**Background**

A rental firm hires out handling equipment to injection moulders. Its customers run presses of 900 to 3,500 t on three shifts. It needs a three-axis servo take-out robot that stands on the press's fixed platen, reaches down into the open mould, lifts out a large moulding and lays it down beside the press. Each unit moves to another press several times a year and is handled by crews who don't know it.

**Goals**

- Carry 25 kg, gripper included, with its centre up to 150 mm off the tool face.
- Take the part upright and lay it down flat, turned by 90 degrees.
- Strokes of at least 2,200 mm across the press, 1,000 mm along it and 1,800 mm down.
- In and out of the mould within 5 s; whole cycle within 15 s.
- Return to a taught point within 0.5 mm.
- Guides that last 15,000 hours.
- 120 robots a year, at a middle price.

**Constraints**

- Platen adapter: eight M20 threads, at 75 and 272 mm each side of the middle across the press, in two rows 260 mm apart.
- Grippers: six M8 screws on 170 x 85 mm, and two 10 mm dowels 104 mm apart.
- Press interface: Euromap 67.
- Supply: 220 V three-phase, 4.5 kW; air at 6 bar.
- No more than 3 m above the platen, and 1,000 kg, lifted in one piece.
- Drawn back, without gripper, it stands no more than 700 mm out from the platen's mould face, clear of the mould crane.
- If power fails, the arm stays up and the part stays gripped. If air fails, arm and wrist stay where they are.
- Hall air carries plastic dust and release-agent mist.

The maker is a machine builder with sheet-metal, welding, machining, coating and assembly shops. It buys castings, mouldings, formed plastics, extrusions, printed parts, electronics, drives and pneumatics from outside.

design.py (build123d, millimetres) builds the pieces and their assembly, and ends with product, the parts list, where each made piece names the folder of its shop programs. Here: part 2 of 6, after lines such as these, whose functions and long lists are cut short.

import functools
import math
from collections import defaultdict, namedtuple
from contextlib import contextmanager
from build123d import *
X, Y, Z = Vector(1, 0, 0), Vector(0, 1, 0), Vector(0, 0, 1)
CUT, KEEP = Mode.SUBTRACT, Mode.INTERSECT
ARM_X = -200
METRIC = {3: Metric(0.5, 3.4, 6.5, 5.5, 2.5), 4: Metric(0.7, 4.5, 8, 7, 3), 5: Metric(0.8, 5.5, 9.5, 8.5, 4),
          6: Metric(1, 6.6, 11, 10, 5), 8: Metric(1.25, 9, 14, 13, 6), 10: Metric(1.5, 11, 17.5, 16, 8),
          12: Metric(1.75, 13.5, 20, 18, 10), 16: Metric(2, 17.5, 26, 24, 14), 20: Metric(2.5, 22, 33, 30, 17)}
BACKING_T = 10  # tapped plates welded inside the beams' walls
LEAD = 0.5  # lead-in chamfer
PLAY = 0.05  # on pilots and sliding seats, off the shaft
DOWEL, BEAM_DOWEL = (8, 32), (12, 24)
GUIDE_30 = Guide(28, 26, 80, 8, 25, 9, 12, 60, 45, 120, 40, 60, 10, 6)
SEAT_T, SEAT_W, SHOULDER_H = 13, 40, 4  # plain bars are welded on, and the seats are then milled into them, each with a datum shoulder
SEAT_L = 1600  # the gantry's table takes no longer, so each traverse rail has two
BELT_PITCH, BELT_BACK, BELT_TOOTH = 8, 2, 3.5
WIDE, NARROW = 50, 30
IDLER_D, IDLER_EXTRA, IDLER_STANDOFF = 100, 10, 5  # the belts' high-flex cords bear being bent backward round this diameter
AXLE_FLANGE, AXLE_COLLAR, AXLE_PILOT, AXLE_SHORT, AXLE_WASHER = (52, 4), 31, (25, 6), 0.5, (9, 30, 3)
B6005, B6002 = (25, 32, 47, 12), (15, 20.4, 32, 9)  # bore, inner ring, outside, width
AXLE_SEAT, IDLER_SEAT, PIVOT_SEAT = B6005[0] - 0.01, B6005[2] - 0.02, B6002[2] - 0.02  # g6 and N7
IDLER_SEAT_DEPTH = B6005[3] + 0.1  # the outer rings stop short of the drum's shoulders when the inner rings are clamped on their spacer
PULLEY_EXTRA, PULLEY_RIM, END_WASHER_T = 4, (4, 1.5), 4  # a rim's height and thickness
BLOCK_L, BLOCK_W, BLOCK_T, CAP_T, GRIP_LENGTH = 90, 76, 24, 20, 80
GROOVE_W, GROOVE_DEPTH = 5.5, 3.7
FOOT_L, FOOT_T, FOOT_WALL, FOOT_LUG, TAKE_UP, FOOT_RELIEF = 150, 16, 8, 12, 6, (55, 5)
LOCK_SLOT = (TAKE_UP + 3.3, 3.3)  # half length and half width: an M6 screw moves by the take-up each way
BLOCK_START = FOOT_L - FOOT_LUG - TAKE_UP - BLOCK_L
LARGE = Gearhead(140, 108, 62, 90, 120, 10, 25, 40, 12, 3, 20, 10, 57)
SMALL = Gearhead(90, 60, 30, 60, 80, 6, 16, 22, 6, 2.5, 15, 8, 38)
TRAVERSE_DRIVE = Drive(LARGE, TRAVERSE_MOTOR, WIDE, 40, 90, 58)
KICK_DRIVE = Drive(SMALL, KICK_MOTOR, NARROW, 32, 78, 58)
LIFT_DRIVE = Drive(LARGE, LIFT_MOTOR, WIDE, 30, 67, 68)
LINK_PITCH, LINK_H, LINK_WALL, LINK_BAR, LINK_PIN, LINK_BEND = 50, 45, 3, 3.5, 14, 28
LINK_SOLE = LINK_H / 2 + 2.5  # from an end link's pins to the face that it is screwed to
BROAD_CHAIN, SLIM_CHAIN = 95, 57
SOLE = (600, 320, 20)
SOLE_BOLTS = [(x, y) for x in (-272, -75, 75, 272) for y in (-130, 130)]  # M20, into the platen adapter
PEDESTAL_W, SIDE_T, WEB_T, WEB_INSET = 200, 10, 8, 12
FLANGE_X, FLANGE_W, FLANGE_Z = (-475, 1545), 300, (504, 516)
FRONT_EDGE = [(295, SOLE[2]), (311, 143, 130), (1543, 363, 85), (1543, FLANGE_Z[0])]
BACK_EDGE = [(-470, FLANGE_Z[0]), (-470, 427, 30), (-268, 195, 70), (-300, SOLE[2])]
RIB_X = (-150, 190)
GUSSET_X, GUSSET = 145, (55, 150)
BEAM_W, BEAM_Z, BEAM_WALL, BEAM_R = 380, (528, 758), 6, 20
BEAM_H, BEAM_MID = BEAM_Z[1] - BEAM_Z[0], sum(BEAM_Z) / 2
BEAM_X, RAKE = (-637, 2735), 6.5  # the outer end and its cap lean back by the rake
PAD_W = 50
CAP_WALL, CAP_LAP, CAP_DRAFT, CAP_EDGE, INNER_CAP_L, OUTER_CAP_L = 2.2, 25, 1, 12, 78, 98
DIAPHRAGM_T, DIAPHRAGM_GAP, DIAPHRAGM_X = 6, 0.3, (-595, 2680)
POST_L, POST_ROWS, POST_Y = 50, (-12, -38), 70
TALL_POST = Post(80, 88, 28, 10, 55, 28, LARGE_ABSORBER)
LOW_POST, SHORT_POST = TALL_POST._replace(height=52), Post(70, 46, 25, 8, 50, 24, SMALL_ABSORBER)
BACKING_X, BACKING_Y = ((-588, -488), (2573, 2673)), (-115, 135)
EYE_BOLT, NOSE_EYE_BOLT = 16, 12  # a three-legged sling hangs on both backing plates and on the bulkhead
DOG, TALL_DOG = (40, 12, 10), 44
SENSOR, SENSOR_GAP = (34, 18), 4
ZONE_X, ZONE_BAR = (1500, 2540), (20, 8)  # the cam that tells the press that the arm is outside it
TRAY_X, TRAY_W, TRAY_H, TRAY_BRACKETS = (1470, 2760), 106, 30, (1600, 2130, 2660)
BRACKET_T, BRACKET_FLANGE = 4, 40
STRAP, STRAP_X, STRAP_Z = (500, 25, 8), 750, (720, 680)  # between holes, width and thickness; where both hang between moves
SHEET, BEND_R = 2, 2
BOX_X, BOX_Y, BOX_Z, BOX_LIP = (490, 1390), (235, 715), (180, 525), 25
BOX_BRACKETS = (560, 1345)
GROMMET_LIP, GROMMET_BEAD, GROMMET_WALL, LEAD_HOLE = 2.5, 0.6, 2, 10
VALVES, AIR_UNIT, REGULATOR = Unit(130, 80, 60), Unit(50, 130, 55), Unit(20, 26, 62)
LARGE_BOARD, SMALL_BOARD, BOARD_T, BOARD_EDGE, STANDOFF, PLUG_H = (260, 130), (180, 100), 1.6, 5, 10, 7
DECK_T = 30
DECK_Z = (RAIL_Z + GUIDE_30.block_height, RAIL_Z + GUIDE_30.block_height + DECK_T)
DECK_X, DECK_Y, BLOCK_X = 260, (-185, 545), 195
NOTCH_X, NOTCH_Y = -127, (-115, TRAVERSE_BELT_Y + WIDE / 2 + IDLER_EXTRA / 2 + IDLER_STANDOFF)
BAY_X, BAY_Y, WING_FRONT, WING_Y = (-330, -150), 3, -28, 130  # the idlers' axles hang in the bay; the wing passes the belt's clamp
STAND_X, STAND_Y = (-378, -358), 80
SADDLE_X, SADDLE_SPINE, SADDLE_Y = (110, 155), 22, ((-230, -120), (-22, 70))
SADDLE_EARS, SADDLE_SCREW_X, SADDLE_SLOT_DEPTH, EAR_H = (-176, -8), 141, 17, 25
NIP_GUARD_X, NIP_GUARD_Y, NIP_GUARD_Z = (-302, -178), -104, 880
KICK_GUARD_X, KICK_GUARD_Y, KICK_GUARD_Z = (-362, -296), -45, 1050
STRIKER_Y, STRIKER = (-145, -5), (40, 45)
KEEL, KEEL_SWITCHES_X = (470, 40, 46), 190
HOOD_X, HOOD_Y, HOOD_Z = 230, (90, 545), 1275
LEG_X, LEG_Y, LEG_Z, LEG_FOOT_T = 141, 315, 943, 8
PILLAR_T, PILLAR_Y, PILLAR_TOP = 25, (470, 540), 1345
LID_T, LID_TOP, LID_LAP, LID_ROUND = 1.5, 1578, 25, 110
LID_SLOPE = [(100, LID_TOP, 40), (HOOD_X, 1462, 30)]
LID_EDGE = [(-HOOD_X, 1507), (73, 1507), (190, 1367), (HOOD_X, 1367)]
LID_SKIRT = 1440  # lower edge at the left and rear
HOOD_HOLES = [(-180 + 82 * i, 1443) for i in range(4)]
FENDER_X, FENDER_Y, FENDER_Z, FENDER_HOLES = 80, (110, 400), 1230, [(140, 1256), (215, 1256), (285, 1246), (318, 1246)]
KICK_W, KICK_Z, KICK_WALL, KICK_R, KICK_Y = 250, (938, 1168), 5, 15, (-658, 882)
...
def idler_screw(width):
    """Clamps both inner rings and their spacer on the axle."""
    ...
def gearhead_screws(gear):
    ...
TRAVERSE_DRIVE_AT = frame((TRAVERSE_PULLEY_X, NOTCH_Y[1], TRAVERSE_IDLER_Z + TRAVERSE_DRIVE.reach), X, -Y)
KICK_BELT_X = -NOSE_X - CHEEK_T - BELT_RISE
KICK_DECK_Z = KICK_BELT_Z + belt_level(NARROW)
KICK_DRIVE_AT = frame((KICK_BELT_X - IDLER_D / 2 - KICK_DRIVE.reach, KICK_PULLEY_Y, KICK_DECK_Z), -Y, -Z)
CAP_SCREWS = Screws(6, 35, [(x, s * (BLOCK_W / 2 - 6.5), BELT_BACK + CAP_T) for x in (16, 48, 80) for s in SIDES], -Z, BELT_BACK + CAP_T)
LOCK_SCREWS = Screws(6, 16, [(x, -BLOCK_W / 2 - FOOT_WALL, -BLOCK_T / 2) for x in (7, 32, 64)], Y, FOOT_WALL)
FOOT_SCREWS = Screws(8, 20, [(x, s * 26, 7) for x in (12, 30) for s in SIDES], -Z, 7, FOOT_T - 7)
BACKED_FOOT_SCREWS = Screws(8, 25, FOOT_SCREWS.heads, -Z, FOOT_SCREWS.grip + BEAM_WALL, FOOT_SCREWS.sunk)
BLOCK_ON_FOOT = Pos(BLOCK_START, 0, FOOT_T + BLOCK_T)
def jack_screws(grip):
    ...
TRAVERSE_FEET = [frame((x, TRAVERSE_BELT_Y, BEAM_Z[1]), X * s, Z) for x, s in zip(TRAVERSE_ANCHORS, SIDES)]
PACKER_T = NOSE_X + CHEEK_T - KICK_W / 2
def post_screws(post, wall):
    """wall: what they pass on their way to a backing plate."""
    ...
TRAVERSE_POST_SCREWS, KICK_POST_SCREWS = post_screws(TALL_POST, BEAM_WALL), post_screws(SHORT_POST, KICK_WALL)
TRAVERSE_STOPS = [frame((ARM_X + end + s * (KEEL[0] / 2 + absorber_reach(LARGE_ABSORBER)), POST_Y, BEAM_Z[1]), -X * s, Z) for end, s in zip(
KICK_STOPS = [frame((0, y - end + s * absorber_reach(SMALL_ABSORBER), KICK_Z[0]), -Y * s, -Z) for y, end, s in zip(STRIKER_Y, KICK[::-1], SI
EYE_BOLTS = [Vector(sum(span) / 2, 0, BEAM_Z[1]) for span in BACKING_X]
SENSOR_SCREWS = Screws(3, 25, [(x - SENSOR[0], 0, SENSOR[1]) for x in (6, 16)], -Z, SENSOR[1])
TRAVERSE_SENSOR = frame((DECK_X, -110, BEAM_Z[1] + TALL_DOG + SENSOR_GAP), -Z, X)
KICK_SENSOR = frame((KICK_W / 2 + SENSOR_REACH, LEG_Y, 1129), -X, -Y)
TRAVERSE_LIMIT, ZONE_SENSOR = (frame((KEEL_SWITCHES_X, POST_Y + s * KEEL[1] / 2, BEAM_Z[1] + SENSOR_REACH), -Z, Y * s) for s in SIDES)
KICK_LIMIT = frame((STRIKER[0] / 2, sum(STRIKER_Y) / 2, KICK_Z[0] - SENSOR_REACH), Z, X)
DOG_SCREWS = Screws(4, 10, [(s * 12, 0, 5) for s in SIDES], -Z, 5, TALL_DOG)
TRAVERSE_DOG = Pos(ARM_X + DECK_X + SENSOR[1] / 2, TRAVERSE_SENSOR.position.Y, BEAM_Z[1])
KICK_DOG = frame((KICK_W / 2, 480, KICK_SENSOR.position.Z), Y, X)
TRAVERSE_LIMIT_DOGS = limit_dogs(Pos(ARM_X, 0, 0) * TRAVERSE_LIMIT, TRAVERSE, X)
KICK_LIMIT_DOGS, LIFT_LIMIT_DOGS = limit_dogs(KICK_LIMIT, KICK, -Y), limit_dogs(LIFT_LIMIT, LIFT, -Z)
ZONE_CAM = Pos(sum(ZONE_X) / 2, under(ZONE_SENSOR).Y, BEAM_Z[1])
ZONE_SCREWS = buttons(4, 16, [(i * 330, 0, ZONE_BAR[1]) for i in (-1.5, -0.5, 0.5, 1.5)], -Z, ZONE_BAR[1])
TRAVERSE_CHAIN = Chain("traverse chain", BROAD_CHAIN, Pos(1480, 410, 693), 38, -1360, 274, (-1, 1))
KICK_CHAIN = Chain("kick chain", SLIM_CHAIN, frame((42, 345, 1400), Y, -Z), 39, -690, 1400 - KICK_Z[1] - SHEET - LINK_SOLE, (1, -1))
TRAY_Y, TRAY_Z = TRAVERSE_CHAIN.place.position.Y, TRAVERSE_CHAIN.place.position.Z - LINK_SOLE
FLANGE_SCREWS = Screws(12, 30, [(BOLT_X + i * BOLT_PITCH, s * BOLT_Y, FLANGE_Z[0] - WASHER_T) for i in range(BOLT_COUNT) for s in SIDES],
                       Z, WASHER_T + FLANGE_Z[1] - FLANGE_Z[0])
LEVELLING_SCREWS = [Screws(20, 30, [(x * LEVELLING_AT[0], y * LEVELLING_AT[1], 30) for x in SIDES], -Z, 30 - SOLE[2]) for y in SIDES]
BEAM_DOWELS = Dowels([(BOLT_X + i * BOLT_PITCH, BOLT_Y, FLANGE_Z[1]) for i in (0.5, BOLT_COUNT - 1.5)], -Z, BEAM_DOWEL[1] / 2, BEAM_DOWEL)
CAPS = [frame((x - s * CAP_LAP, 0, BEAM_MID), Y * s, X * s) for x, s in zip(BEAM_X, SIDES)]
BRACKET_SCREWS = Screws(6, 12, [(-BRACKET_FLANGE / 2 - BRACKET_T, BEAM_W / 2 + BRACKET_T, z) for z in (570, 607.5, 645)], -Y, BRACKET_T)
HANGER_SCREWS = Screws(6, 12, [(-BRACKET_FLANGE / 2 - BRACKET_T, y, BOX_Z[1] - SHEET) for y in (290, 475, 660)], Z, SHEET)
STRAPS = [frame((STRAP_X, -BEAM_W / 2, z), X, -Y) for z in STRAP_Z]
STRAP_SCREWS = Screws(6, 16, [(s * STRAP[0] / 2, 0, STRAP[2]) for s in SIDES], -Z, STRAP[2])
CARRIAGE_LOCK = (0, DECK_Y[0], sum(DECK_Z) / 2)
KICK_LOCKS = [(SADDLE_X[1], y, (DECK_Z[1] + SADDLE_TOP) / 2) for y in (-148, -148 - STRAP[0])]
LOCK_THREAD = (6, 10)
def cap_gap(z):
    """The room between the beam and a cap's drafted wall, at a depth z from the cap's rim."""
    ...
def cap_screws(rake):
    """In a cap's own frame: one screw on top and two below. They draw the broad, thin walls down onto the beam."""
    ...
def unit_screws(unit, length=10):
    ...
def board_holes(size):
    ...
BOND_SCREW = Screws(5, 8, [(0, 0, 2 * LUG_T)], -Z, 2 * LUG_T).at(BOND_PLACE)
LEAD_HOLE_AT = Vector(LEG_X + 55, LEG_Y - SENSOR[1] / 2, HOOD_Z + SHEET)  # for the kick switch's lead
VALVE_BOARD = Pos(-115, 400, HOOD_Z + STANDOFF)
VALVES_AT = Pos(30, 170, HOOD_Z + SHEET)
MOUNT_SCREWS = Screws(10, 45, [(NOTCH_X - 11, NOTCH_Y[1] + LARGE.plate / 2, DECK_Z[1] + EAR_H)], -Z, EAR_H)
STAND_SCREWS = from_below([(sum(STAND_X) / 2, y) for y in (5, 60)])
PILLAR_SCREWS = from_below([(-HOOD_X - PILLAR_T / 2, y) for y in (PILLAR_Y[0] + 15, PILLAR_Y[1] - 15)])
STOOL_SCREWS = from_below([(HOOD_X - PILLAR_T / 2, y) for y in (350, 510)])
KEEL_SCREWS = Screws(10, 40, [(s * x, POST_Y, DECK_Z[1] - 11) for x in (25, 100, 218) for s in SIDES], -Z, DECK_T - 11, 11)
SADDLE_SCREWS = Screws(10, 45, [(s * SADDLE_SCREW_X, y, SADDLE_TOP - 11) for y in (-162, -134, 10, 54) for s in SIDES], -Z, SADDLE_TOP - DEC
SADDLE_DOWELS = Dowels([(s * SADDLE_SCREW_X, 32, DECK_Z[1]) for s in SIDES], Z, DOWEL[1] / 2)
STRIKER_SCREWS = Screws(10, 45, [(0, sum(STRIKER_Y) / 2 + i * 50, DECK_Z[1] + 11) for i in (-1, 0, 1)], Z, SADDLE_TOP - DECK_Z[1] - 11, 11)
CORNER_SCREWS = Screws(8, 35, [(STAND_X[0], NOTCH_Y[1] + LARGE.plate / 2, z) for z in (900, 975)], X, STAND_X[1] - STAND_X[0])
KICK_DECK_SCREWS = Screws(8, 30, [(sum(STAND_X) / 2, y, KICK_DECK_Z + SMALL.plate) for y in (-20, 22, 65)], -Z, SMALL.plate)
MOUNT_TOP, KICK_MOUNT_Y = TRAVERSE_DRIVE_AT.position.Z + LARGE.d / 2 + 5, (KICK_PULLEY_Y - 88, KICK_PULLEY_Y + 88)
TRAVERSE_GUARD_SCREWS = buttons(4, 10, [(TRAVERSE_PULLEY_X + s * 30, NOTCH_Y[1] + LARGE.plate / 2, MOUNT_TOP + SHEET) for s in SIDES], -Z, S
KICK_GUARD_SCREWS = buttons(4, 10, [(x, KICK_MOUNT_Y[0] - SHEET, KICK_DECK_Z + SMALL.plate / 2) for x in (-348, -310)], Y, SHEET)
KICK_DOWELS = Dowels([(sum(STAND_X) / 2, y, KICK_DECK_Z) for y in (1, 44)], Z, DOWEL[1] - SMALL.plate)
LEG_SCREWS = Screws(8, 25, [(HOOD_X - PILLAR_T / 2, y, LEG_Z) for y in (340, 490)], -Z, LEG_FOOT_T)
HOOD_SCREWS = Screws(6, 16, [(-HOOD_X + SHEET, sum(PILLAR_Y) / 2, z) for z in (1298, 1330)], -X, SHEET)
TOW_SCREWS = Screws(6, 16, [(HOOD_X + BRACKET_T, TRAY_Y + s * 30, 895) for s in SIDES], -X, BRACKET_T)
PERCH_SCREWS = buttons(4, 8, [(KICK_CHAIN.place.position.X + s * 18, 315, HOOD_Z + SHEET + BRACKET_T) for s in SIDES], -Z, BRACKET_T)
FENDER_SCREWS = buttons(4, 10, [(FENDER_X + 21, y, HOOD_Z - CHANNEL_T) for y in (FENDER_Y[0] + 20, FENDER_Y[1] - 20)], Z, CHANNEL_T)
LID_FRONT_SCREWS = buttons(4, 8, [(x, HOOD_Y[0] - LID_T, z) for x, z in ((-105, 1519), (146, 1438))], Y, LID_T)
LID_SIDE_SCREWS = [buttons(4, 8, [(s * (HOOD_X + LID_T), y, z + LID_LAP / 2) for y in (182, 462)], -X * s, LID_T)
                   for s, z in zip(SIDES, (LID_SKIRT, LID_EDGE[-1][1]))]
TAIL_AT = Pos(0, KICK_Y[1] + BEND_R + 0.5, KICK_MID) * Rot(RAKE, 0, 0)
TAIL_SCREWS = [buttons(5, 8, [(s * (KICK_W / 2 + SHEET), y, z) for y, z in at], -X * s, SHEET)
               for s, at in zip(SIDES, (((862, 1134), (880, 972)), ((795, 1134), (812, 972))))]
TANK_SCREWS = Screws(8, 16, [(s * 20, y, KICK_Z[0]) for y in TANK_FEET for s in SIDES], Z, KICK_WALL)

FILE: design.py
GUTTER_Y = (-420, 740)
GUTTER_SCREWS = buttons(5, 8, [(KICK_CHAIN.place.position.X - SLIM_CHAIN / 2 - 14, y, KICK_Z[1] + SHEET) for y in (-100, 300, 700)], -Z, SHEET)
BULKHEAD_SCREWS = [Screws(10, 25, [(s * (NOSE_X + 9), KICK_Y[0] - BULKHEAD_T / 2, z) for z in (841, 919, 997, 1075, 1153)], -X * s, 9, CHEEK_T - 9) for s in SIDES]
NOSE_SCREWS = [Screws(8, 30, [(s * (NOSE_X + 11), sum(NOSE_Y) / 2, z) for z in (855, 925, 982, 1036, 1160)], -X * s, 11, CHEEK_T - 11) for s in SIDES]
BULKHEAD_DOWELS, NOSE_DOWELS = ([Dowels([(s * NOSE_X, y, z) for z in (885, 1114)], X * s, DOWEL[1] - CHEEK_T) for s in SIDES] for y in (KICK_Y[0] - BULKHEAD_T / 2, sum(NOSE_Y) / 2))
SEAT_SCREWS = Screws(8, 30, [(NOSE_X + 11, NOSE_Y[1] + BALANCER_WALL[0] / 2, z) for z in (982, 1036)], -X, 11, CHEEK_T - 11)
SEAT_FRONT_SCREWS = Screws(8, 30, [(65, NOSE_Y[0] + 9, z) for z in (945, 1030)], Y, NOSE_Y[1] - NOSE_Y[0] - 9, 9)
BALANCER_SCREWS = Screws(6, 70, [Vector(*BALANCER_AT, BALANCER_Z[0] - BALANCER_SEAT_T) + Vector(p) for p in square(42)], Z, BALANCER_SEAT_T)
REGULATOR_AT = Pos(NOSE_X + CHEEK_T / 2, -635, CHEEK_TOP)
GUARD_SCREWS = buttons(4, 12, [(-NOSE_X - CHEEK_T / 2, GUARD_Y - SHEET, z) for z in (850, 990)], Y, SHEET)
SHELF_SCREWS = Screws(8, 35, [(-NOSE_X - CHEEK_T / 2, y, LEFT_CHEEK_TOP + 20) for y in (-960, -932)], -Z, 20, SHELF_T - 20)
HORN_SCREWS = Screws(6, 16, [(-172, y, LEFT_CHEEK_TOP + SHELF_T + HORN_T) for y in (-972, -940)], -Z, HORN_T)

# ---- Arm
END_SCREWS = [Screws(6, 30, [(x, y, z + s * END_T) for x in (-40, 0, 40) for y in (STAGE_Y[0] + 6, STAGE_Y[1] - 6)], -Z * s, END_T)
              for z, s in zip(STAGE_Z, SIDES)]
END_LEVELS = [z + s * END_T / 2 for z, s in zip(STAGE_Z, SIDES)]
COVER_SCREWS = [buttons(5, 12, [(COVER_X[1], y, z) for y in (-860, -820) for z in END_LEVELS], -X, COVER_T),
                buttons(5, 12, [(95, COVER_Y[0], z) for z in END_LEVELS], Y, COVER_T)]
TAKE_UPS = [frame((STAGE_X + TAKE_UP_BLOCK[2], DOUBLER_Y, z), Z * s, X) for z, s in zip(DOUBLER_Z, SIDES)]
TAKE_UP_JACKS = [Screws(8, 35, [(TAKE_UP_EYE + grip, 0, -TAKE_UP_BLOCK[2] / 2)], -X, grip) for grip in (END_T, END_T + TAKE_UP)]
SLEEVE_SCREW = Screws(10, 60, [(0, 0, idler_top(NARROW) + SLEEVE_WASHER[2])], -Z, idler_top(NARROW) + SLEEVE_WASHER[2])
TAKE_UP_LOCKS = [Screws(6, 25, [(TAKE_UP_EYE - 17, s * 14, 0)], -Z, TAKE_UP_BLOCK[2]) for s in SIDES]
JAW_SCREWS = Screws(5, 20, [(x * 24, y * (JAW[1] / 2 - 7), -JAW[2]) for x in SIDES for y in SIDES], Z, JAW[2] + BELT_BACK)
FIXED_JAW = frame((DOUBLER_X, DOUBLER_Y + DOUBLER_R, FIXED_JAW_Z), Z, Y)
MOVING_JAW = frame((DOUBLER_X, DOUBLER_Y - DOUBLER_R, sum(DRAG_Z) / 2), Z, -Y)
ANCHOR_SCREWS = Screws(8, 30, [(DOUBLER_X, NOSE_Y[0] + 18, FIXED_JAW_Z + s * 42) for s in SIDES], -Y, 18, 7)
SLIDER_MID = SLIDER_Y - SLIDER_T / 2
DRAG_SCREWS = Screws(6, 30, [(CHANNEL_X + DRAG_T, SLIDER_MID, DRAG_Z[0] + 22 + 45 * i) for i in range(4)], -X, DRAG_T + FLANK_T)
SLIDER_SCREWS = [buttons(5, 20, [(s * CHANNEL_X, SLIDER_MID, z) for z in zs], -X * s, FLANK_T)
                 for s, zs in zip(SIDES, ((1900, 2015, 2125, 2240), (1900,)))]
CATCH_SCREWS = Screws(8, 30, [(s * 9, SLIDER_Y - SLIDER_T, sum(CATCH_Z) / 2) for s in SIDES], Y, SLIDER_T)
TERMINALS_PLACE = frame((TERMINALS_AT[0], CHANNEL_Y[0], TERMINALS_AT[1]), X, -Y)

# ---- Wrist
CUFF_SCREWS = Screws(10, 25, [(s * (CUFF_X - 17), y, CHANNEL_Z[0]) for s in SIDES for y in (CUFF_Y[0] + 18, CUFF_Y[1] - 18)], -Z, CUFF_PLATE_T)
WRIST_SCREWS = Screws(8, 45, [(s * (WRIST_X - 8), y, CUFF_Z[0] + 28) for s in SIDES for y in (-1003, -929)], -Z, 28, CUFF_Z[1] - CUFF_Z[0] - 28)
RAM_SCREWS = Screws(10, 45, [(x * RAM_HOLES / 2, RAM_Y + y * RAM_HOLES / 2, CUFF_Z[0] + 28) for x in SIDES for y in SIDES], -Z, 28, CUFF_Z[1] - CUFF_Z[0] - 28)
CUFF_DOWELS = Dowels([(s * (CUFF_X - 17), sum(CUFF_Y) / 2, CUFF_Z[1]) for s in SIDES], Z, DOWEL[1] - CUFF_PLATE_T)
HEEL_SCREWS = Screws(5, 8, [(s * (WRIST_X - WRIST_WALLS[0] / 2), -962, WRIST_Z) for s in SIDES], Z, 0)
STOP_BLOCKS = [frame((s * (WRIST_X - WRIST_WALLS[0]), RAM_Y, STOP_LEVEL), -X * s, Z) for s in SIDES]
STOP_BLOCK_SCREWS = Screws(5, 16, [(-8, s * 9, 0) for s in SIDES], X, 8, WRIST_WALLS[0] - 8)
TOOL_SCREWS = Screws(8, 25, [(i * TOOL_ROW, TOOL_Y + 9, PIVOT_Z) for i in (-1, 0, 1)], Y, TOOL_PLATE[2] - PAD_REBATE - 9, 9)
OUTLET_SCREWS = buttons(5, 12, [(WRIST_X + CHANNEL_T, OUTLET_Y + s * 15, OUTLET_Z + 24) for s in SIDES], -X, CHANNEL_T)


# ========================================================================================================= Pedestal

def make_foot_plate():
    with BuildPart() as piece:
        prism(Z, (0, SOLE[2]), oblong(SOLE[0] / 2, SOLE[1] / 2, 5))
        prism(Z, (0, SOLE[2]), oblong((RIB_X[0] + 25, RIB_X[1] - 25), 60, 30), CUT)
        holes([(x, y, 0) for x, y in SOLE_BOLTS], Z, METRIC[20].clear, SOLE[2])
        for screws in LEVELLING_SCREWS:
            screws.tap(SOLE[2])
    return piece.part


def make_side_plate():
    with BuildPart() as piece:
        prism(Y, SIDE_T / 2, FRONT_EDGE + BACK_EDGE)
    return piece.part


def web(edge):
    """A strip that follows an edge of the side plates, set back from it, with its lowest corner on the foot."""
    path = beside(edge, WEB_INSET)
    end, other = (0, 1) if edge[0][1] == SOLE[2] else (-1, -2)
    way = (Vector(*path[other][:2]) - Vector(*path[end])).normalized()
    low = min(path[end][1], beside(path, WEB_T)[end][1])
    path[end] = tuple(Vector(*path[end]) + way * ((SOLE[2] - low) / way.Y))[:2]
    return folded(path, WEB_T)


def make_long_web():
    with BuildPart() as piece:
        prism(Y, PEDESTAL_W / 2 - SIDE_T, web(FRONT_EDGE))
    return piece.part


def make_short_web():
    with BuildPart() as piece:
        prism(Y, PEDESTAL_W / 2 - SIDE_T, web(BACK_EDGE))
    return piece.part


def make_pedestal_rib():
    with BuildPart() as piece:
        prism(X, WEB_T / 2, oblong(PEDESTAL_W / 2 - SIDE_T, (SOLE[2], FLANGE_Z[0])))
        holes([(-WEB_T / 2, 0, z) for z in (130, 262, 394)], X, 100, WEB_T)
    return piece.part


def make_gusset():
    with BuildPart() as piece:
        prism(X, SIDE_T / 2, [(8, 0), (GUSSET[0], 0), (GUSSET[0], 12), (12, GUSSET[1]), (0, GUSSET[1]), (0, 8)])
    return piece.part


def make_top_flange():
    with BuildPart() as piece:
        prism(Z, FLANGE_Z, oblong(FLANGE_X, FLANGE_W / 2, 5))
        for span in ((-400, RIB_X[0] - 40), (RIB_X[0] + 40, RIB_X[1] - 40), (RIB_X[1] + 40, 800), (880, 1460)):
            prism(Z, FLANGE_Z, oblong(span, 65, 30), CUT)
        FLANGE_SCREWS.clear()
        BEAM_DOWELS.eye(FLANGE_Z[1] - FLANGE_Z[0])
    return piece.part


# ==================================================================================================== Traverse beam

def lean(at, z, middle):
    """Where a raked end lies at height z."""
    return at - (z - middle) * math.tan(math.radians(RAKE))


def beam_end_screws(end):
    return BACKED_FOOT_SCREWS.at(TRAVERSE_FEET[end]), TRAVERSE_POST_SCREWS.at(TRAVERSE_STOPS[end])


def make_traverse_beam():
    with BuildPart() as piece:
        reach = (BEAM_X[0], BEAM_X[1] + 50)
        prism(X, reach, oblong(BEAM_W / 2, BEAM_Z, BEAM_R))
        prism(X, reach, oblong(BEAM_W / 2 - BEAM_WALL, (BEAM_Z[0] + BEAM_WALL, BEAM_Z[1] - BEAM_WALL), BEAM_R - BEAM_WALL), CUT)
        split(bisect_by=Plane((BEAM_X[1], 0, BEAM_MID), z_dir=Z.rotate(Axis.Y, 90 - RAKE)), keep=Keep.BOTTOM)
        for screws in (*beam_end_screws(0), *beam_end_screws(1)):
            screws.clear()
        holes([(h.X, h.Y, BEAM_Z[0]) for h in FLANGE_SCREWS.heads], Z, METRIC[FLANGE_SCREWS.d].clear, BEAM_WALL)
        holes(EYE_BOLTS, -Z, EYE_BOLT, BEAM_WALL)
        for screws in (*(DOG_SCREWS.at(p) for p in (TRAVERSE_DOG, *TRAVERSE_LIMIT_DOGS)), ZONE_SCREWS.at(ZONE_CAM), BOND_SCREW, *(BRACKET_SCREWS.at(Pos(x, 0, 0)) for x in TRAY_BRACKETS + BOX_BRACKETS),
                       *(STRAP_SCREWS.at(p) for p in STRAPS), *(s.at(p) for p, rake in zip(CAPS, (0, RAKE)) for s in cap_screws(rake))):
            screws.tap(BEAM_WALL)
    return piece.part


def backing_plate(end):  # takes the screws of a belt anchor and of an end stop, and an eye bolt
    with BuildPart() as piece:
        prism(Z, (BEAM_Z[1] - BEAM_WALL - BACKING_T, BEAM_Z[1] - BEAM_WALL), oblong(BACKING_X[end], BACKING_Y, 5))
        for screws in beam_end_screws(end):
            screws.tap(BACKING_T)
        holes([EYE_BOLTS[end]], -Z, EYE_BOLT, BACKING_T, BEAM_WALL)
    return piece.part


def make_inner_backing():
    return backing_plate(0)


def make_outer_backing():
    return backing_plate(1)


def make_diaphragm():
    half_w, half_h = BEAM_W / 2 - BEAM_WALL - DIAPHRAGM_GAP, BEAM_H / 2 - BEAM_WALL
    with BuildPart() as piece:
        prism(X, DIAPHRAGM_T / 2, oblong(half_w, half_h, BEAM_R))
        prism(X, DIAPHRAGM_T / 2, oblong(half_w - 50, half_h - 50, 50), CUT)
    return piece.part


def make_beam_pad():
    with BuildPart() as piece:
        bar(FLANGE_X, PAD_W / 2, (FLANGE_Z[1], BEAM_Z[0]))
        holes([(head.X, 0, FLANGE_Z[1]) for head in FLANGE_SCREWS.heads[::2]], Z, FLANGE_SCREWS.d, BEAM_Z[0] - FLANGE_Z[1])
        holes([(at.X, 0, at.Z) for at in BEAM_DOWELS.points], Z, BEAM_DOWELS.d, BEAM_Z[0] - FLANGE_Z[1])
    return piece.part


def make_rail_seat():
    """A rail is pushed against the shoulder as its screws are tightened."""
    with BuildPart() as piece:
        bar((0, SEAT_L), SEAT_W / 2, (-SEAT_T, 0))
        bar((0, SEAT_L), (GUIDE_30.width / 2, SEAT_W / 2), (0, SHOULDER_H))
        rail_screws(GUIDE_30, SEAT_L).tap(SEAT_T)
    return piece.part


def cap_skin(length, rake, inset):
    """The solid inside an end cap's outer face, or inside a face that is inset from it."""
    start = -CAP_LAP
    grown = cap_gap(start) + CAP_WALL - inset
    with BuildPart() as skin:
        extrude(outline(Plane.XY.offset(start), oblong(BEAM_W / 2 + grown, BEAM_H / 2 + grown, BEAM_R + grown)), length + 2 * CAP_LAP, taper=CAP_DRAFT)
        split(bisect_by=Plane((0, 0, length - inset), z_dir=Z.rotate(Axis.X, -rake)), keep=Keep.BOTTOM)
        fillet(skin.faces().sort_by(Axis.Z)[-1].edges(), CAP_EDGE - inset)
    return skin.part


def end_cap(length, rake):
    with BuildPart() as piece:
        add(cap_skin(length, rake, 0))
        add(cap_skin(length, rake, CAP_WALL), mode=CUT)
        split(bisect_by=Plane((0, 0, 0), z_dir=Z.rotate(Axis.X, -rake)), keep=Keep.TOP)
        for screws in cap_screws(rake):
            screws.clear()
    return piece.part


def make_inner_cap():
    return end_cap(INNER_CAP_L, 0)


def make_outer_cap():
    return end_cap(OUTER_CAP_L, RAKE)


def bracket(shelf_z, up, reach, heel, tip):
    """A web that stands out behind the beam, with a flange on the beam and a level flange above or below it."""
    wall, back, r = BEAM_W / 2, -BRACKET_FLANGE - BRACKET_T, 2 * BRACKET_T
    root = (555, 660)
    edge = shelf_z - up * r
    with BuildPart() as piece:
        prism(Z, root, folded([(back, wall), (0, wall, r), (0, wall + r + 5)], BRACKET_T))
        corners = [(wall + r, root[0]), (wall + 25, heel if up > 0 else root[0]), (wall + 25, edge) if up < 0 else (reach, edge - tip), (reach, edge)]
        corners += [(wall + 25, edge), (wall + r, root[1])] if up > 0 else [(reach, edge + tip), (wall + 25, heel), (wall + r, root[1])]
        prism(X, (-BRACKET_T, 0), corners)
        prism(Y, (wall + 35, reach), folded([(0, edge - up * 5), (0, shelf_z, r), (back, shelf_z)][::up], BRACKET_T))
        BRACKET_SCREWS.clear()
    return piece.part


def make_tray_bracket():
    return bracket(TRAY_Z - SHEET, 1, TRAY_Y + TRAY_W / 2, 555, 25)


def make_box_bracket():
    with BuildPart() as piece:
        add(bracket(BOX_Z[1], -1, BOX_Y[1] - 25, 660, 25))
        HANGER_SCREWS.clinch(BRACKET_T)
    return piece.part


def make_lock_strap():  # two of them lock the carriage and the kick beam while the robot is moved
    length, width, t = STRAP
    with BuildPart() as piece:
        prism(Z, (0, t), oblong((length + width) / 2, width / 2, width / 2))
        STRAP_SCREWS.clear()
    return piece.part


def make_chain_tray():
    y0, y1, z = TRAY_Y - TRAY_W / 2, TRAY_Y + TRAY_W / 2, TRAY_Z - SHEET
    with BuildPart() as piece:
        prism(X, TRAY_X, folded([(y0, z + TRAY_H), (y0, z, BEND_R + SHEET), (y1, z, BEND_R + SHEET), (y1, z + TRAY_H)], SHEET))
        TRAVERSE_CHAIN.screws(0).clinch(SHEET)
    return piece.part


# =============================================================================================== Belt drive fittings

def lock_slot(u, v):
    return oblong((u - LOCK_SLOT[0], u + LOCK_SLOT[0]), (v - LOCK_SLOT[1], v + LOCK_SLOT[1]), LOCK_SLOT[1])


def make_anchor_foot():
    """Holds a belt block: two jack screws in the lug tension the belt, three screws in the slotted wall lock it."""
    half, top = BLOCK_W / 2, FOOT_T + BLOCK_T
    with BuildPart() as piece:
        bar((0, FOOT_L), (-half - FOOT_WALL, half), (0, FOOT_T))
        prism(Z, (FOOT_T, top), [(BLOCK_START - TAKE_UP, -half - FOOT_WALL), (FOOT_L, -half - FOOT_WALL), (FOOT_L, half), (FOOT_L - FOOT_LUG, half),
                                 (FOOT_L - FOOT_LUG, -half, 5.5), (BLOCK_START - TAKE_UP, -half)])
        bar((FOOT_RELIEF[0], FOOT_L), half + FOOT_WALL, (0, FOOT_RELIEF[1]), CUT)
        FOOT_SCREWS.clear()
        holes(jack_screws(FOOT_LUG + TAKE_UP).at(BLOCK_ON_FOOT).heads, -X, METRIC[8].clear, FOOT_LUG)
        for head in LOCK_SCREWS.at(BLOCK_ON_FOOT).heads:
            prism(Y, (-half - FOOT_WALL, -half), lock_slot(head.X, head.Z), CUT)
    return piece.part


def make_belt_block():
    with BuildPart() as piece:
        bar((0, BLOCK_L), BLOCK_W / 2, (-BLOCK_T, 0))
        for x in range(BELT_PITCH // 2, GRIP_LENGTH, BELT_PITCH):
            prism(Z, (-GROOVE_DEPTH, 0), oblong((x - GROOVE_W / 2, x + GROOVE_W / 2), WIDE / 2 + 2.5, GROOVE_W / 2), CUT)
        CAP_SCREWS.tap(BLOCK_T)
        LOCK_SCREWS.tap()
        jack_screws(END_T).tap()
    return piece.part


def make_belt_cap():
    with BuildPart() as piece:
        prism(Z, (BELT_BACK, BELT_BACK + CAP_T), oblong((0, BLOCK_L), BLOCK_W / 2, 3))
        CAP_SCREWS.clear()
    return piece.part


def make_anchor_packer():
    with BuildPart() as piece:
        bar((BLOCK_START - PACKER[0], BLOCK_START), PACKER[1] / 2, (-PACKER_T, 0))
        FOOT_SCREWS.tap()
    return piece.part


def make_belt_shim():  # slid in, as thick as the tensioned lift belt leaves room for, so that the block is drawn tight and square
    with BuildPart() as piece:
        span, r = (BLOCK_L, BLOCK_L + TAKE_UP), METRIC[8].clear / 2
        prism(X, span, oblong(BLOCK_W / 2, (-BLOCK_T, 0), 2))
        for head in jack_screws(0).heads:
            prism(X, span, oblong((head.Y - r, head.Y + r), (head.Z - r, 2 * r), r), CUT)
    return piece.part


def stop_post(post, wall):
    with BuildPart() as piece:
        bar((-POST_L, 0), post.width / 2, (0, post.height))
        post_screws(post, wall).clear()
        holes([(0, 0, post.axis)], -X, post.absorber.d + 0.5, POST_L)
    return piece.part


def make_tall_post():
    return stop_post(TALL_POST, BEAM_WALL)


def make_low_post():  # the carriage plate passes over it
    return stop_post(LOW_POST, BEAM_WALL)


def make_short_post():
    return stop_post(SHORT_POST, KICK_WALL)


def dog(height):
    with BuildPart() as piece:
        bar(DOG[0] / 2, DOG[1] / 2, (0, height))
        DOG_SCREWS.clear()
    return piece.part


def make_tall_dog():
    return dog(TALL_DOG)


def make_flat_dog():
    return dog(DOG[2])


def make_zone_cam():
    with BuildPart() as piece:
        bar((ZONE_X[1] - ZONE_X[0]) / 2, ZONE_BAR[0] / 2, (0, ZONE_BAR[1]))
        ZONE_SCREWS.clear()
    return piece.part


def end_washer(gear):
    with BuildPart() as piece:
        prism(Z, (0, END_WASHER_T), oblong(gear.shaft / 2 + 5, gear.shaft / 2 + 5, gear.shaft / 2 + 5))
        holes([(0, 0, 0)], Z, METRIC[gear.end_screw].clear, END_WASHER_T)
    return piece.part


def make_large_end_washer():
    return end_washer(LARGE)


def make_small_end_washer():
    return end_washer(SMALL)


def idler(width):
    """A plain drum with a bearing seat at each end; the pulley's rims guide the belt."""
    low, high, depth = IDLER_STANDOFF, idler_top(width), IDLER_SEAT_DEPTH
    seat, shoulder, rim = IDLER_SEAT / 2, B6005[2] / 2 - 2.5, IDLER_D / 2
    with BuildPart() as piece:
        turned([(seat + LEAD, low), (rim - LEAD, low), (rim, low + LEAD), (rim, high - LEAD), (rim - LEAD, high), (seat + LEAD, high), (seat, high - LEAD),
                (seat, high - depth), (shoulder, high - depth), (shoulder, low + depth), (seat, low + depth), (seat, low + LEAD)])
    return piece.part


def make_wide_idler():
    return idler(WIDE)


def make_narrow_idler():
    return idler(NARROW)


def idler_spacer(width):
    """Bore, outside and length of the tube between an idler's inner rings."""
    return B6005[0] + 0.2, AXLE_COLLAR, width + IDLER_EXTRA - 2 * B6005[3]


def spacer(bore, outside, length):
    with BuildPart() as piece:
        turned([(bore / 2, 0), (outside / 2 - LEAD, 0), (outside / 2, LEAD), (outside / 2, length - LEAD), (outside / 2 - LEAD, length), (bore / 2, length)])
    return piece.part


def make_wide_spacer():
    return spacer(*idler_spacer(WIDE))


def make_narrow_spacer():
    return spacer(*idler_spacer(NARROW))

def axle(drive):
    """Stands on its flange, with a pilot in the plate."""
    top, seat, collar = idler_top(drive.belt) - AXLE_SHORT, AXLE_SEAT / 2, AXLE_COLLAR / 2
    flange, flange_t, pilot, foot = AXLE_FLANGE[0] / 2, AXLE_FLANGE[1], (AXLE_PILOT[0] - PLAY) / 2, AXLE_SHORT - AXLE_PILOT[1]
    with BuildPart() as piece:
        turned([(0, foot), (pilot - LEAD, foot), (pilot, foot + LEAD), (pilot, 0), (flange, 0), (flange, flange_t), (collar, flange_t), (collar, IDLER_STANDOFF),
                (seat, IDLER_STANDOFF), (seat, top - LEAD), (seat - LEAD, top), (0, top)])
        axle_screw(drive.gearhead).tap()
        idler_screw(drive.belt).tap()
    return piece.part


def make_wide_axle():
    return axle(LIFT_DRIVE)


def make_narrow_axle():
    return axle(KICK_DRIVE)


def make_doubling_axle():
    """A flanged sleeve under a doubling pulley's hub; its screw draws it against the take-up."""
    top, seat, collar, bore = idler_top(NARROW) - AXLE_SHORT, (DOUBLER_HUB[0] - 0.01) / 2, DOUBLER_HUB[1] / 2 - 1, SLEEVE_BORE / 2
    with BuildPart() as piece:
        turned([(bore, 0), (SLEEVE_FLANGE / 2, 0), (SLEEVE_FLANGE / 2, AXLE_FLANGE[1]), (collar, AXLE_FLANGE[1]), (collar, IDLER_STANDOFF), (seat, IDLER_STANDOFF),
                (seat, top - LEAD), (seat - LEAD, top), (bore, top)])
    return piece.part


def gearhead_seat(drive, place):
    """Cuts the pilot bores and the screw holes of a gearhead and of its idlers' axles."""
    gear, down = drive.gearhead, heading(place, -Z)
    holes([place.position], down, gear.pilot, gear.plate)
    gearhead_screws(gear).at(place).clear()
    for spot in idler_places(drive):
        holes([(place * spot).position], down, *AXLE_PILOT)
        axle_screw(gear).at(place * spot).clear()


# ================================================================================================ Traverse carriage

def switch_tail(sensor):
    """Where a switch's lead leaves it."""
    return point(sensor, -SENSOR[0], 0, SENSOR[1] / 2)


def make_carriage_plate():
    with BuildPart() as piece:
        prism(Z, DECK_Z, [(-DECK_X, DECK_Y[0], 5), (DECK_X, DECK_Y[0], 5), (DECK_X, DECK_Y[1], 5), (-DECK_X, DECK_Y[1], 5), (-DECK_X, WING_Y, 11),
                          (STAND_X[0], WING_Y, 30), (STAND_X[0], WING_FRONT), (BAY_X[0], WING_FRONT), (BAY_X[0], BAY_Y, 11),
                          (BAY_X[1], BAY_Y, 11), (BAY_X[1], NOTCH_Y[1]), (NOTCH_X, NOTCH_Y[1], 11), (NOTCH_X, NOTCH_Y[0], 11), (-DECK_X, NOTCH_Y[0], 5)])
        prism(Z, DECK_Z, oblong(165, (215, 485), 40), CUT)
        for screws in (*(TRAVERSE_BLOCK_SCREWS.at(p) for p in TRAVERSE_BLOCKS), STAND_SCREWS, PILLAR_SCREWS, STOOL_SCREWS, KEEL_SCREWS):
            screws.clear()
        for screws in (MOUNT_SCREWS, SADDLE_SCREWS):
            screws.tap(DECK_T)
        SADDLE_DOWELS.seat(DECK_T)
        tapped([CARRIAGE_LOCK], Y, *LOCK_THREAD)
        holes([switch_tail(sensor) for sensor in (TRAVERSE_LIMIT, ZONE_SENSOR)], Z, 9, DECK_Z[1] - BEAM_Z[1])
        SENSOR_SCREWS.at(TRAVERSE_SENSOR).tap()
    return piece.part


def make_keel():  # hangs under the carriage plate; the traverse's shock absorbers meet its ends
    length, width, height = KEEL
    with BuildPart() as piece:
        bar(length / 2, (POST_Y - width / 2, POST_Y + width / 2), (DECK_Z[0] - height, DECK_Z[0]))
        for screws in (KEEL_SCREWS, SENSOR_SCREWS.at(TRAVERSE_LIMIT), SENSOR_SCREWS.at(ZONE_SENSOR)):
            screws.tap()
    return piece.part


def make_saddle():
    """Carries the kick beam's four blocks. It is screwed to them under the beam, and then from above to the carriage plate."""
    (inner, ear), ((y0, y1), (y2, y3)) = SADDLE_X, SADDLE_Y
    half = [(inner, y0, 5), (inner, SADDLE_EARS[0], 11), (ear, SADDLE_EARS[0], 5), (ear, y1, 5), (SADDLE_SPINE, y1, 11), (SADDLE_SPINE, y2, 11),
            (inner, y2), (inner + SADDLE_EARS[1] - y2, SADDLE_EARS[1], 11), (ear, SADDLE_EARS[1], 5), (ear, y3, 5)]
    with BuildPart() as piece:
        prism(Z, (DECK_Z[1], SADDLE_TOP), half + [(-x, *rest) for x, *rest in half[::-1]])
        for screws in (*(KICK_BLOCK_SCREWS.at(p) for p in KICK_BLOCKS), SADDLE_SCREWS, STRIKER_SCREWS):
            screws.clear()
        SADDLE_DOWELS.eye_and_slot(SADDLE_TOP - DECK_Z[1], SADDLE_SLOT_DEPTH)
        tapped(KICK_LOCKS[:1], -X, *LOCK_THREAD)
    return piece.part


def make_striker():  # the kick beam's shock absorbers meet its ends
    with BuildPart() as piece:
        bar(STRIKER[0] / 2, STRIKER_Y, (SADDLE_TOP, SADDLE_TOP + STRIKER[1]))
        STRIKER_SCREWS.tap()
        SENSOR_SCREWS.at(KICK_LIMIT).tap()
    return piece.part


def make_traverse_mount():
    r = 5.5
    (left, right), deck, low = (BAY_X[0] + r, BAY_X[1] - r), DECK_Z[1], DECK_Z[0] + 4
    with BuildPart() as piece:
        prism(Y, (NOTCH_Y[1], NOTCH_Y[1] + LARGE.plate), [(STAND_X[1], deck), (left, deck, r), (left, low, 15), (right, low, 15), (right, deck, r), (NOTCH_X, deck),
                                                          (NOTCH_X, deck + EAR_H), (right, deck + EAR_H, r), (right, MOUNT_TOP, 25), (STAND_X[1], MOUNT_TOP)])
        gearhead_seat(TRAVERSE_DRIVE, TRAVERSE_DRIVE_AT)
        MOUNT_SCREWS.clear()
        for screws in (CORNER_SCREWS, TRAVERSE_GUARD_SCREWS):
            screws.tap()
    return piece.part


def make_traverse_guard():
    """Covers the top and the front of the traverse pulley."""
    top = MOUNT_TOP + SHEET
    with BuildPart() as piece:
        prism(X, NIP_GUARD_X, folded([(NOTCH_Y[1] + LARGE.plate, top), (NIP_GUARD_Y, top, BEND_R + SHEET), (NIP_GUARD_Y, NIP_GUARD_Z)], SHEET))
        TRAVERSE_GUARD_SCREWS.clear()
    return piece.part


def make_kick_guard():  # covers the front and the underside of the kick pulley
    front = KICK_MOUNT_Y[0] - SHEET
    with BuildPart() as piece:
        prism(X, KICK_GUARD_X, folded([(front, KICK_DECK_Z + SMALL.plate), (front, KICK_GUARD_Z, BEND_R + SHEET), (KICK_GUARD_Y, KICK_GUARD_Z)], SHEET))
        KICK_GUARD_SCREWS.clear()
    return piece.part


def make_drive_stand():
    with BuildPart() as piece:
        bar(STAND_X, (NOTCH_Y[1], STAND_Y), (DECK_Z[1], KICK_DECK_Z))
        CORNER_SCREWS.clear()
        STAND_SCREWS.tap()
        KICK_DECK_SCREWS.tap()
        KICK_DOWELS.seat()
    return piece.part


def make_kick_mount():
    inner, (front, rear) = KICK_BELT_X - 20, KICK_MOUNT_Y
    with BuildPart() as piece:
        prism(Z, (KICK_DECK_Z, KICK_DECK_Z + SMALL.plate), [(STAND_X[0], front, 10), (inner, front, 20), (inner, rear, 20), (-280, rear, 30),
                                                            (STAND_X[1] + 15, STAND_Y, 10), (STAND_X[0], STAND_Y)])
        gearhead_seat(KICK_DRIVE, KICK_DRIVE_AT)
        KICK_DECK_SCREWS.clear()
        KICK_GUARD_SCREWS.tap()
        KICK_DOWELS.eye_and_slot(SMALL.plate)
    return piece.part


def make_hood_stool():
    with BuildPart() as piece:
        bar((HOOD_X - PILLAR_T, HOOD_X), (LEG_Y + 10, HOOD_Y[1] - 10), (DECK_Z[1], LEG_Z - LEG_FOOT_T))
        for screws in (STOOL_SCREWS, LEG_SCREWS, TOW_SCREWS):
            screws.tap()
    return piece.part


def make_hood_pillar():
    with BuildPart() as piece:
        bar((-HOOD_X - PILLAR_T, -HOOD_X), PILLAR_Y, (DECK_Z[1], PILLAR_TOP))
        PILLAR_SCREWS.tap()
        HOOD_SCREWS.tap(PILLAR_T)
    return piece.part


def make_tow_arm():
    """Carries the moving end of the traverse chain."""
    top = TRAVERSE_CHAIN.links[-1].position.Z - LINK_SOLE
    with BuildPart() as piece:
        prism(Y, (TRAY_Y - TRAY_W / 2, TRAY_Y + TRAY_W / 2), folded([(HOOD_X + 85, top), (HOOD_X, top, 2 * BRACKET_T), (HOOD_X, 875)], BRACKET_T))
        TOW_SCREWS.clear()
        TRAVERSE_CHAIN.screws(-1).at(Pos(-ARM_X, 0, 0)).tap(BRACKET_T)
    return piece.part


# ============================================================================================================= Hood

OUTER_R = BEND_R + SHEET
CHAIN_GAP = (KICK_CHAIN.place.position.X - SLIM_CHAIN / 2 - 8, KICK_CHAIN.place.position.X + SLIM_CHAIN / 2 + 8)
CABLE_GAP = (TRAY_Y - 48, TRAY_Y + 48)


def make_hood_front():
    """The front wall, and the right wall with the outside of the leg."""
    top = beside(LID_EDGE, LID_LAP)
    with BuildPart() as piece:
        prism(Z, (LEG_Z, top[0][1]), folded([(-HOOD_X, HOOD_Y[0]), (HOOD_X, HOOD_Y[0], OUTER_R), (HOOD_X, HOOD_Y[1] - SHEET)], SHEET))
        prism(Y, HOOD_Y, [(top[1][0], top[1][1]), top[2], top[3], (HOOD_X, top[0][1])], CUT)
        bar(HOOD_X, (HOOD_Y[0], LEG_Y), (LEG_Z, HOOD_Z), CUT)
        bar(HOOD_X, CABLE_GAP, (LEG_Z, LEG_Z + 50), CUT)
        holes([(x, HOOD_Y[0], z) for x, z in HOOD_HOLES], Y, 7, SHEET)
        LID_FRONT_SCREWS.clinch(SHEET)
        LID_SIDE_SCREWS[1].clinch(SHEET)
    return piece.part


def make_hood_back():
    """The left wall, and the rear wall with the back of the leg."""
    with BuildPart() as piece:
        prism(Z, (LEG_Z, LID_SKIRT + LID_LAP - 5), folded([(HOOD_X, HOOD_Y[1]), (-HOOD_X, HOOD_Y[1], OUTER_R), (-HOOD_X, HOOD_Y[0] + SHEET)], SHEET))
        bar((-HOOD_X, LEG_X), HOOD_Y, (LEG_Z, HOOD_Z), CUT)
        bar(CHAIN_GAP, HOOD_Y, (HOOD_Z, KICK_CHAIN.place.position.Z + LINK_H / 2 + 10), CUT)
        bar((HOOD_X - 20, HOOD_X), HOOD_Y, (LID_SKIRT + 8, LID_TOP), CUT)
        HOOD_SCREWS.clear()
        LID_SIDE_SCREWS[0].clinch(SHEET)
    return piece.part


def make_hood_leg():
    with BuildPart() as piece:
        prism(Z, (LEG_Z, HOOD_Z), folded([(LEG_X, HOOD_Y[1] - SHEET), (LEG_X, LEG_Y, OUTER_R), (HOOD_X - SHEET, LEG_Y)], SHEET))
        SENSOR_SCREWS.at(KICK_SENSOR).clinch(SHEET)
    return piece.part


def make_hood_floor():
    x, front, rear = HOOD_X - SHEET, HOOD_Y[0] + SHEET, HOOD_Y[1] - SHEET
    slot = KICK_CHAIN.place.position.Y + 30
    with BuildPart() as piece:
        prism(Z, (HOOD_Z, HOOD_Z + SHEET), [(-x, front), (x, front, 3), (x, LEG_Y + 10), (LEG_X + 10, LEG_Y + 10, 5), (LEG_X + 10, rear), (CHAIN_GAP[1], rear),
                                            (CHAIN_GAP[1], slot, 5), (CHAIN_GAP[0], slot, 5), (CHAIN_GAP[0], rear), (-x, rear, 3)])
        PERCH_SCREWS.clinch(SHEET)
        FENDER_SCREWS.clinch(SHEET)
        holes([LEAD_HOLE_AT], -Z, LEAD_HOLE, SHEET)
        unit_screws(VALVES).at(VALVES_AT).clinch(SHEET)
        holes([point(VALVE_BOARD, *p) for p in board_holes(SMALL_BOARD)], -Z, 4.2, STANDOFF)
    return piece.part


def make_chain_fender():
    """The bright plate under the hood that keeps the kick chain from the leg."""
    with BuildPart() as piece:
        prism(Y, FENDER_Y, folded([(FENDER_X + 32, HOOD_Z), (FENDER_X, HOOD_Z, 2 * CHANNEL_T), (FENDER_X, FENDER_Z)], CHANNEL_T))
        holes([(FENDER_X, y, z) for y, z in FENDER_HOLES], X, 11, CHANNEL_T)
        FENDER_SCREWS.clear()
    return piece.part


def make_leg_foot():
    with BuildPart() as piece:
        prism(Z, (LEG_Z - LEG_FOOT_T, LEG_Z), oblong((LEG_X, HOOD_X), (LEG_Y, HOOD_Y[1]), 2))
        prism(Z, (LEG_Z - LEG_FOOT_T, LEG_Z), oblong((LEG_X + 10, HOOD_X - PILLAR_T), CABLE_GAP, 8), CUT)
        LEG_SCREWS.clear()
    return piece.part


def make_chain_perch():  # holds the fixed end of the kick chain
    x, y, z = KICK_CHAIN.place.position
    floor, top, t = HOOD_Z + SHEET, z - LINK_SOLE, BRACKET_T
    with BuildPart() as piece:
        prism(X, (x - SLIM_CHAIN / 2, x + SLIM_CHAIN / 2), folded([(y - 45, floor), (y - 10, floor, 2 * t), (y - 10, top - t, t), (y + 38, top - t)], t))
        PERCH_SCREWS.clear()
        KICK_CHAIN.screws(0).tap(t)
    return piece.part


LID_SECTION = [(-HOOD_X, LID_SKIRT), (-HOOD_X, LID_TOP, 15), *LID_SLOPE, LID_EDGE[-1]]


@functools.cache
def lid_room():
    """The room under the lid. Its rear curve meets the top at a slight crease, where the seam is dressed."""
    with BuildPart() as room:
        prism(Y, HOOD_Y, [(-HOOD_X, LID_EDGE[-1][1]), *LID_SECTION[1:]])
        prism(X, HOOD_X, [(HOOD_Y[0], LID_EDGE[-1][1]), (HOOD_Y[1], LID_EDGE[-1][1]), (HOOD_Y[1], LID_TOP + 2, LID_ROUND), (HOOD_Y[0], LID_TOP + 2)], KEEP)
    return room.part


def lid_faces(rear):
    ways = [(face, face.normal_at()) for face in lid_room().faces()]
    return [face for face, way in ways if way.Z > -0.5 and (way.Y > 0.01 if rear else abs(way.Y) < 0.01)]


def make_lid_shell():
    with BuildPart() as piece:
        for face in lid_faces(rear=False):
            add(Solid.thicken(face, LID_T))
        bar((-HOOD_X - LID_T, 0), HOOD_Y, (HOOD_Z, LID_SKIRT), CUT)
        for screws in LID_SIDE_SCREWS:
            screws.clear()
    return piece.part


def make_lid_back():
    with BuildPart() as piece:
        for face in lid_faces(rear=True):
            add(Solid.thicken(face, LID_T))
        bar(HOOD_X, (HOOD_Y[0], HOOD_Y[1] + LID_T), (HOOD_Z, LID_SKIRT), CUT)
    return piece.part


def make_lid_front():
    with BuildPart() as piece:
        rim = beside([LID_EDGE[0], *LID_SECTION[1:]], LID_T)
        prism(Y, (HOOD_Y[0] - LID_T, HOOD_Y[0]), [*rim, *LID_EDGE[-2:0:-1]])
        LID_FRONT_SCREWS.clear()
    return piece.part


# ======================================================================================================== Kick beam

def make_kick_beam():
    with BuildPart() as piece:
        reach = (KICK_Y[0], KICK_Y[1] + 50)
        prism(Y, reach, oblong(KICK_W / 2, KICK_Z, KICK_R))
        prism(Y, reach, oblong(KICK_W / 2 - KICK_WALL, (KICK_Z[0] + KICK_WALL, KICK_Z[1] - KICK_WALL), KICK_R - KICK_WALL), CUT)
        split(bisect_by=Plane((0, KICK_Y[1], KICK_MID), z_dir=heading(TAIL_AT, Y)), keep=Keep.BOTTOM)
        for screws in (TANK_SCREWS, *(KICK_POST_SCREWS.at(p) for p in KICK_STOPS)):
            screws.clear()
        holes([(*VENT_AT, KICK_Z[0])], Z, VENT[0] + 1, KICK_WALL)
        for screws in (*(DOG_SCREWS.at(p) for p in (KICK_DOG, *KICK_LIMIT_DOGS)), *TAIL_SCREWS, GUTTER_SCREWS, KICK_CHAIN.screws(-1, SHEET)):
            screws.tap(KICK_WALL)
    return piece.part


def make_post_backing():
    length, width = POST_BACKING
    with BuildPart() as piece:
        prism(Z, (-KICK_WALL - BACKING_T, -KICK_WALL), oblong(((-POST_L - length) / 2, (length - POST_L) / 2), width / 2, 5))
        KICK_POST_SCREWS.tap(BACKING_T)
    return piece.part


def make_tail_diaphragm():  # keeps the beam's tail square where it bears on the rear blocks at full reach
    half, low, high = KICK_W / 2 - KICK_WALL - DIAPHRAGM_GAP, KICK_Z[0] + KICK_WALL, KICK_Z[1] - KICK_WALL
    span, (width, height, radius) = (TAIL_DIAPHRAGM_Y, TAIL_DIAPHRAGM_Y + DIAPHRAGM_T), TAIL_WINDOW
    notch = POST_BACKING[1] / 2 + DIAPHRAGM_GAP
    side = [(notch, low + BACKING_T, 0), (notch, low, 0), (half, low, KICK_R), (half, high - TAIL_SNIPE, 0), (half - TAIL_SNIPE, high, 0)]
    with BuildPart() as piece:
        prism(Y, span, side + [(-x, z, r) for x, z, r in side[::-1]])
        prism(Y, span, oblong(width / 2, (KICK_MID - height / 2, KICK_MID + height / 2), radius), CUT)
    return piece.part


def make_bulkhead():
    """Closes the kick beam's front end, and carries both cheeks on its edges, which are milled square to the rail seats after welding."""
    span = (KICK_Y[0] - BULKHEAD_T, KICK_Y[0])
    with BuildPart() as piece:
        prism(Y, span, oblong(NOSE_X, BULKHEAD_Z))
        prism(Y, span, oblong(90, (KICK_Z[0] + 35, KICK_Z[1] - 35), 30), CUT)
        prism(Y, span, oblong(BULKHEAD_GATE[0], (BULKHEAD_GATE[1], KICK_Z[0]), 4), CUT)
        tapped([(0, sum(span) / 2, BULKHEAD_Z[1])], -Z, NOSE_EYE_BOLT, 24)
        for screws, dowels in zip(BULKHEAD_SCREWS, BULKHEAD_DOWELS):
            screws.tap()
            dowels.seat()
    return piece.part


def make_tail_cap():
    """In its own frame the end lies on y = 0, and the sides and the top run forward along the beam."""
    x, half = KICK_W / 2 + SHEET, KICK_H / 2
    along = Vector(-1, math.tan(math.radians(RAKE)))
    top = (KICK_H / 2 + SHEET) / math.cos(math.radians(RAKE)) - SHEET * along.Y
    with BuildPart() as piece:
        prism(Z, (-half - 10, half + 20), folded([(x, -TAIL_CAP_L), (x, SHEET, OUTER_R), (-x, SHEET, OUTER_R), (-x, -TAIL_CAP_LEFT)], SHEET))
        prism(X, x, [(SHEET, -half), (SHEET, top - 7), (-6, top - 7), (-6, top - 2), (-TAIL_CAP_L, top - 2 + (TAIL_CAP_L - 6) * along.Y),
                     (-TAIL_CAP_L, -half + (TAIL_CAP_L - 6) * along.Y, 8), (-6, -half)], KEEP)
        prism(X, x - 7, folded([(SHEET, top - 12), (SHEET, top, OUTER_R), (SHEET - TAIL_CAP_L, top + TAIL_CAP_L * along.Y)], SHEET))
        for screws in TAIL_SCREWS:
            screws.at(TAIL_AT.inverse()).clear()
    return piece.part
